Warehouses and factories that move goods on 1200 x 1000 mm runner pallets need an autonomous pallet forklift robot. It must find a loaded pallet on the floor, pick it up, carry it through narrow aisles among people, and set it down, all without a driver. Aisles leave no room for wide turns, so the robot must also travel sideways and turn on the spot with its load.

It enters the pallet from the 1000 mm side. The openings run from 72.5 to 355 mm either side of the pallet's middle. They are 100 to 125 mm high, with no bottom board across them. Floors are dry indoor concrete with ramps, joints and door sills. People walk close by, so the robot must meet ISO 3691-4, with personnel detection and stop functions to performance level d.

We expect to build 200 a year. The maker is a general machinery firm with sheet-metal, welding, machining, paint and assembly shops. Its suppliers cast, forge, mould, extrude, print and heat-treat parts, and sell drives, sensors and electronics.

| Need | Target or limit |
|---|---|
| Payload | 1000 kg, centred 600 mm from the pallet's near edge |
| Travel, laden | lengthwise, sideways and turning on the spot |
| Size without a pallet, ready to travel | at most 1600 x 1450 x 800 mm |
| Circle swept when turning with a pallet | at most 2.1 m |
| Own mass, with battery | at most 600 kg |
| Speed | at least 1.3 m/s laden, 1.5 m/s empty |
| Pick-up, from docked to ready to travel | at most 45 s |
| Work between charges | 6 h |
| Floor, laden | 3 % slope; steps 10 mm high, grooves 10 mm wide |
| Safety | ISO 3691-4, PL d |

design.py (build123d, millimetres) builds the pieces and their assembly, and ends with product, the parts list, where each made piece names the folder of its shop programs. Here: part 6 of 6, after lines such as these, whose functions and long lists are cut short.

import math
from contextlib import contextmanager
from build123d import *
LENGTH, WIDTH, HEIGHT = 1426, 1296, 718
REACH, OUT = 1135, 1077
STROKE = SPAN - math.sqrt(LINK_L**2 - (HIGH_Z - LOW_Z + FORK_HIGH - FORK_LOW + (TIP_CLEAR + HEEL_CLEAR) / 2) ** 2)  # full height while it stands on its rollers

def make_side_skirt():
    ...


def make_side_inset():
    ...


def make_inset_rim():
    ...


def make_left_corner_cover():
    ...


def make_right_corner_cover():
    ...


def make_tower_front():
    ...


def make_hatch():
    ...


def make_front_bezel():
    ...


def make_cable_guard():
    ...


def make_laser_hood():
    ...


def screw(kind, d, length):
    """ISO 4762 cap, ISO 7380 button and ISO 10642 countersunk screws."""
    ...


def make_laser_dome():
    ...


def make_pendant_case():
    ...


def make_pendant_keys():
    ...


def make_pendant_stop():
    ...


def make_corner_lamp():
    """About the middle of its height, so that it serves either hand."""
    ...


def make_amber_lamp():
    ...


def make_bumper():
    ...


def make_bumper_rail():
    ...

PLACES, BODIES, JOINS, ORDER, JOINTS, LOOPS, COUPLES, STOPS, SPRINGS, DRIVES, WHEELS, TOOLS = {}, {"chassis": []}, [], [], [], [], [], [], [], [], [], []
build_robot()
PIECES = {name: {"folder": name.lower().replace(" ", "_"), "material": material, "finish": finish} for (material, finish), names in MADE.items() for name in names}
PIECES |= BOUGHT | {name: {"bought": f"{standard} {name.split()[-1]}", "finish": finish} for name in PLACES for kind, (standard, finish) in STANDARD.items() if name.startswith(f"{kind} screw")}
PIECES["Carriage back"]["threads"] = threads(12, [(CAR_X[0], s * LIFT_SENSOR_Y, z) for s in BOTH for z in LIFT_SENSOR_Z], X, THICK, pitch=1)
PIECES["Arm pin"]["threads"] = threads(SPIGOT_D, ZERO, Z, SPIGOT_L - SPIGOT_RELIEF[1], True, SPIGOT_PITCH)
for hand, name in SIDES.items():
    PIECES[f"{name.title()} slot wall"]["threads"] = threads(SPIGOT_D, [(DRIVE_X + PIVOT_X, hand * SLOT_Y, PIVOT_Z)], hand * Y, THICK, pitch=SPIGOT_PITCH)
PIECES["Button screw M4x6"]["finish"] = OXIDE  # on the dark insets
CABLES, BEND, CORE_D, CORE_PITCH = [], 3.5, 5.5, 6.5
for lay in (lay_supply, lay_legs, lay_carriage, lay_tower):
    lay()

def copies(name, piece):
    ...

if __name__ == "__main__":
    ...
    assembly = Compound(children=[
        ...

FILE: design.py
        *copies("Laser dome", make_laser_dome()),  # Laser dome
        *copies("Laser hood", make_laser_hood()),  # Laser hood
        *copies("Side skirt", make_side_skirt()),  # Side skirt
        *copies("Side inset", make_side_inset()),  # Side inset
        *copies("Inset rim", make_inset_rim()),  # Inset rim
        *copies("Left corner cover", make_left_corner_cover()),  # Left corner cover
        *copies("Corner lamp", make_corner_lamp()),  # Corner lamp
        *copies("Amber lamp", make_amber_lamp()),  # Amber lamp
        *copies("Right corner cover", make_right_corner_cover()),  # Right corner cover
        *copies("Tower front", make_tower_front()),  # Tower front
        *copies("Hatch", make_hatch()),  # Hatch
        *copies("Front bezel", make_front_bezel()),  # Front bezel
        *copies("Bumper rail", make_bumper_rail()),  # Bumper rail
        *copies("Bumper", make_bumper()),  # Bumper
        *copies("Cable guard", make_cable_guard()),  # Cable guard
        *copies("Pendant case", make_pendant_case()),  # Pendant case
        *copies("Pendant keys", make_pendant_keys()),  # Pendant keys
        *copies("Pendant stop", make_pendant_stop()),  # Pendant stop
        *copies("Button screw M4x10", screw("Button", 4, 10)),  # Button screw M4x10
        *copies("Button screw M4x12", screw("Button", 4, 12)),  # Button screw M4x12
        *copies("Button screw M4x6", screw("Button", 4, 6)),  # Button screw M4x6
        *copies("Button screw M4x8", screw("Button", 4, 8)),  # Button screw M4x8
        *copies("Button screw M5x10", screw("Button", 5, 10)),  # Button screw M5x10
        *copies("Button screw M5x12", screw("Button", 5, 12)),  # Button screw M5x12
        *copies("Button screw M5x14", screw("Button", 5, 14)),  # Button screw M5x14
        *copies("Button screw M5x25", screw("Button", 5, 25)),  # Button screw M5x25
        *copies("Button screw M5x8", screw("Button", 5, 8)),  # Button screw M5x8
        *copies("Button screw M6x16", screw("Button", 6, 16)),  # Button screw M6x16
        *copies("Button screw M8x12", screw("Button", 8, 12)),  # Button screw M8x12
        *copies("Button screw M8x20", screw("Button", 8, 20)),  # Button screw M8x20
        *copies("Button screw M8x25", screw("Button", 8, 25)),  # Button screw M8x25
        *copies("Cap screw M3x16", screw("Cap", 3, 16)),  # Cap screw M3x16
        *copies("Cap screw M3x6", screw("Cap", 3, 6)),  # Cap screw M3x6
        *copies("Cap screw M4x10", screw("Cap", 4, 10)),  # Cap screw M4x10
        *copies("Cap screw M4x45", screw("Cap", 4, 45)),  # Cap screw M4x45
        *copies("Cap screw M4x8", screw("Cap", 4, 8)),  # Cap screw M4x8
        *copies("Cap screw M5x10", screw("Cap", 5, 10)),  # Cap screw M5x10
        *copies("Cap screw M5x16", screw("Cap", 5, 16)),  # Cap screw M5x16
        *copies("Cap screw M5x20", screw("Cap", 5, 20)),  # Cap screw M5x20
        *copies("Cap screw M6x16", screw("Cap", 6, 16)),  # Cap screw M6x16
        *copies("Cap screw M6x25", screw("Cap", 6, 25)),  # Cap screw M6x25
        *copies("Cap screw M8x16", screw("Cap", 8, 16)),  # Cap screw M8x16
        *copies("Cap screw M8x25", screw("Cap", 8, 25)),  # Cap screw M8x25
        *copies("Cap screw M8x40", screw("Cap", 8, 40)),  # Cap screw M8x40
        *copies("Sunk screw M3x8", screw("Sunk", 3, 8)),  # Sunk screw M3x8
        *copies("Sunk screw M4x10", screw("Sunk", 4, 10)),  # Sunk screw M4x10
        *copies("Sunk screw M5x16", screw("Sunk", 5, 16)),  # Sunk screw M5x16
        *copies("Sunk screw M6x16", screw("Sunk", 6, 16)),  # Sunk screw M6x16
        *copies("Sunk screw M6x20", screw("Sunk", 6, 20)),  # Sunk screw M6x20
        *copies("Sunk screw M8x20", screw("Sunk", 8, 20)),  # Sunk screw M8x20
        *copies("Sunk screw M8x25", screw("Sunk", 8, 25)),  # Sunk screw M8x25
    ])

    product = {
        "name": "Omnidirectional pallet forklift robot, 1000 kg",
        "yearly": 200,
        "pieces": PIECES,
        "bodies": BODIES,
        "joins": JOINS,
        "joints": JOINTS,
        "loops": LOOPS,
        "couples": COUPLES,
        "stops": STOPS,
        "springs": SPRINGS,
        "drives": DRIVES,
        "tools": TOOLS,
        "rolls": {"along": [1, 0, 0], "wheels": WHEELS},
        "cables": CABLES,
        "order": ORDER,
        "carries": [{"on": ["Near deck-1", "Far deck-1", "Centre deck-1"], "newtons": 9810}],
        "show": [
            {"move": {"reach": OUT - REACH}, "seconds": 0.4},
            {"move": {"lift near": round(STROKE, 2), "lift far": round(STROKE, 2)}, "seconds": 1.3},
            {"move": {"reach": OUT, "roll": -REACH}, "seconds": 1.8},
            {"move": {"lift near": 0, "lift far": 0}, "seconds": 1},
            {"move": {"roll": 0}, "seconds": 1},
            {"move": {"steer near": 90, "steer far": 90}, "seconds": 0.8},
        ],
        "spec": {"grams": 500000, "size": [None, WIDTH, HEIGHT], "volts": 48, "watts": 470, "run_hours": 6},  # watts: the mean draw; it is LENGTH long with the forks home
    }
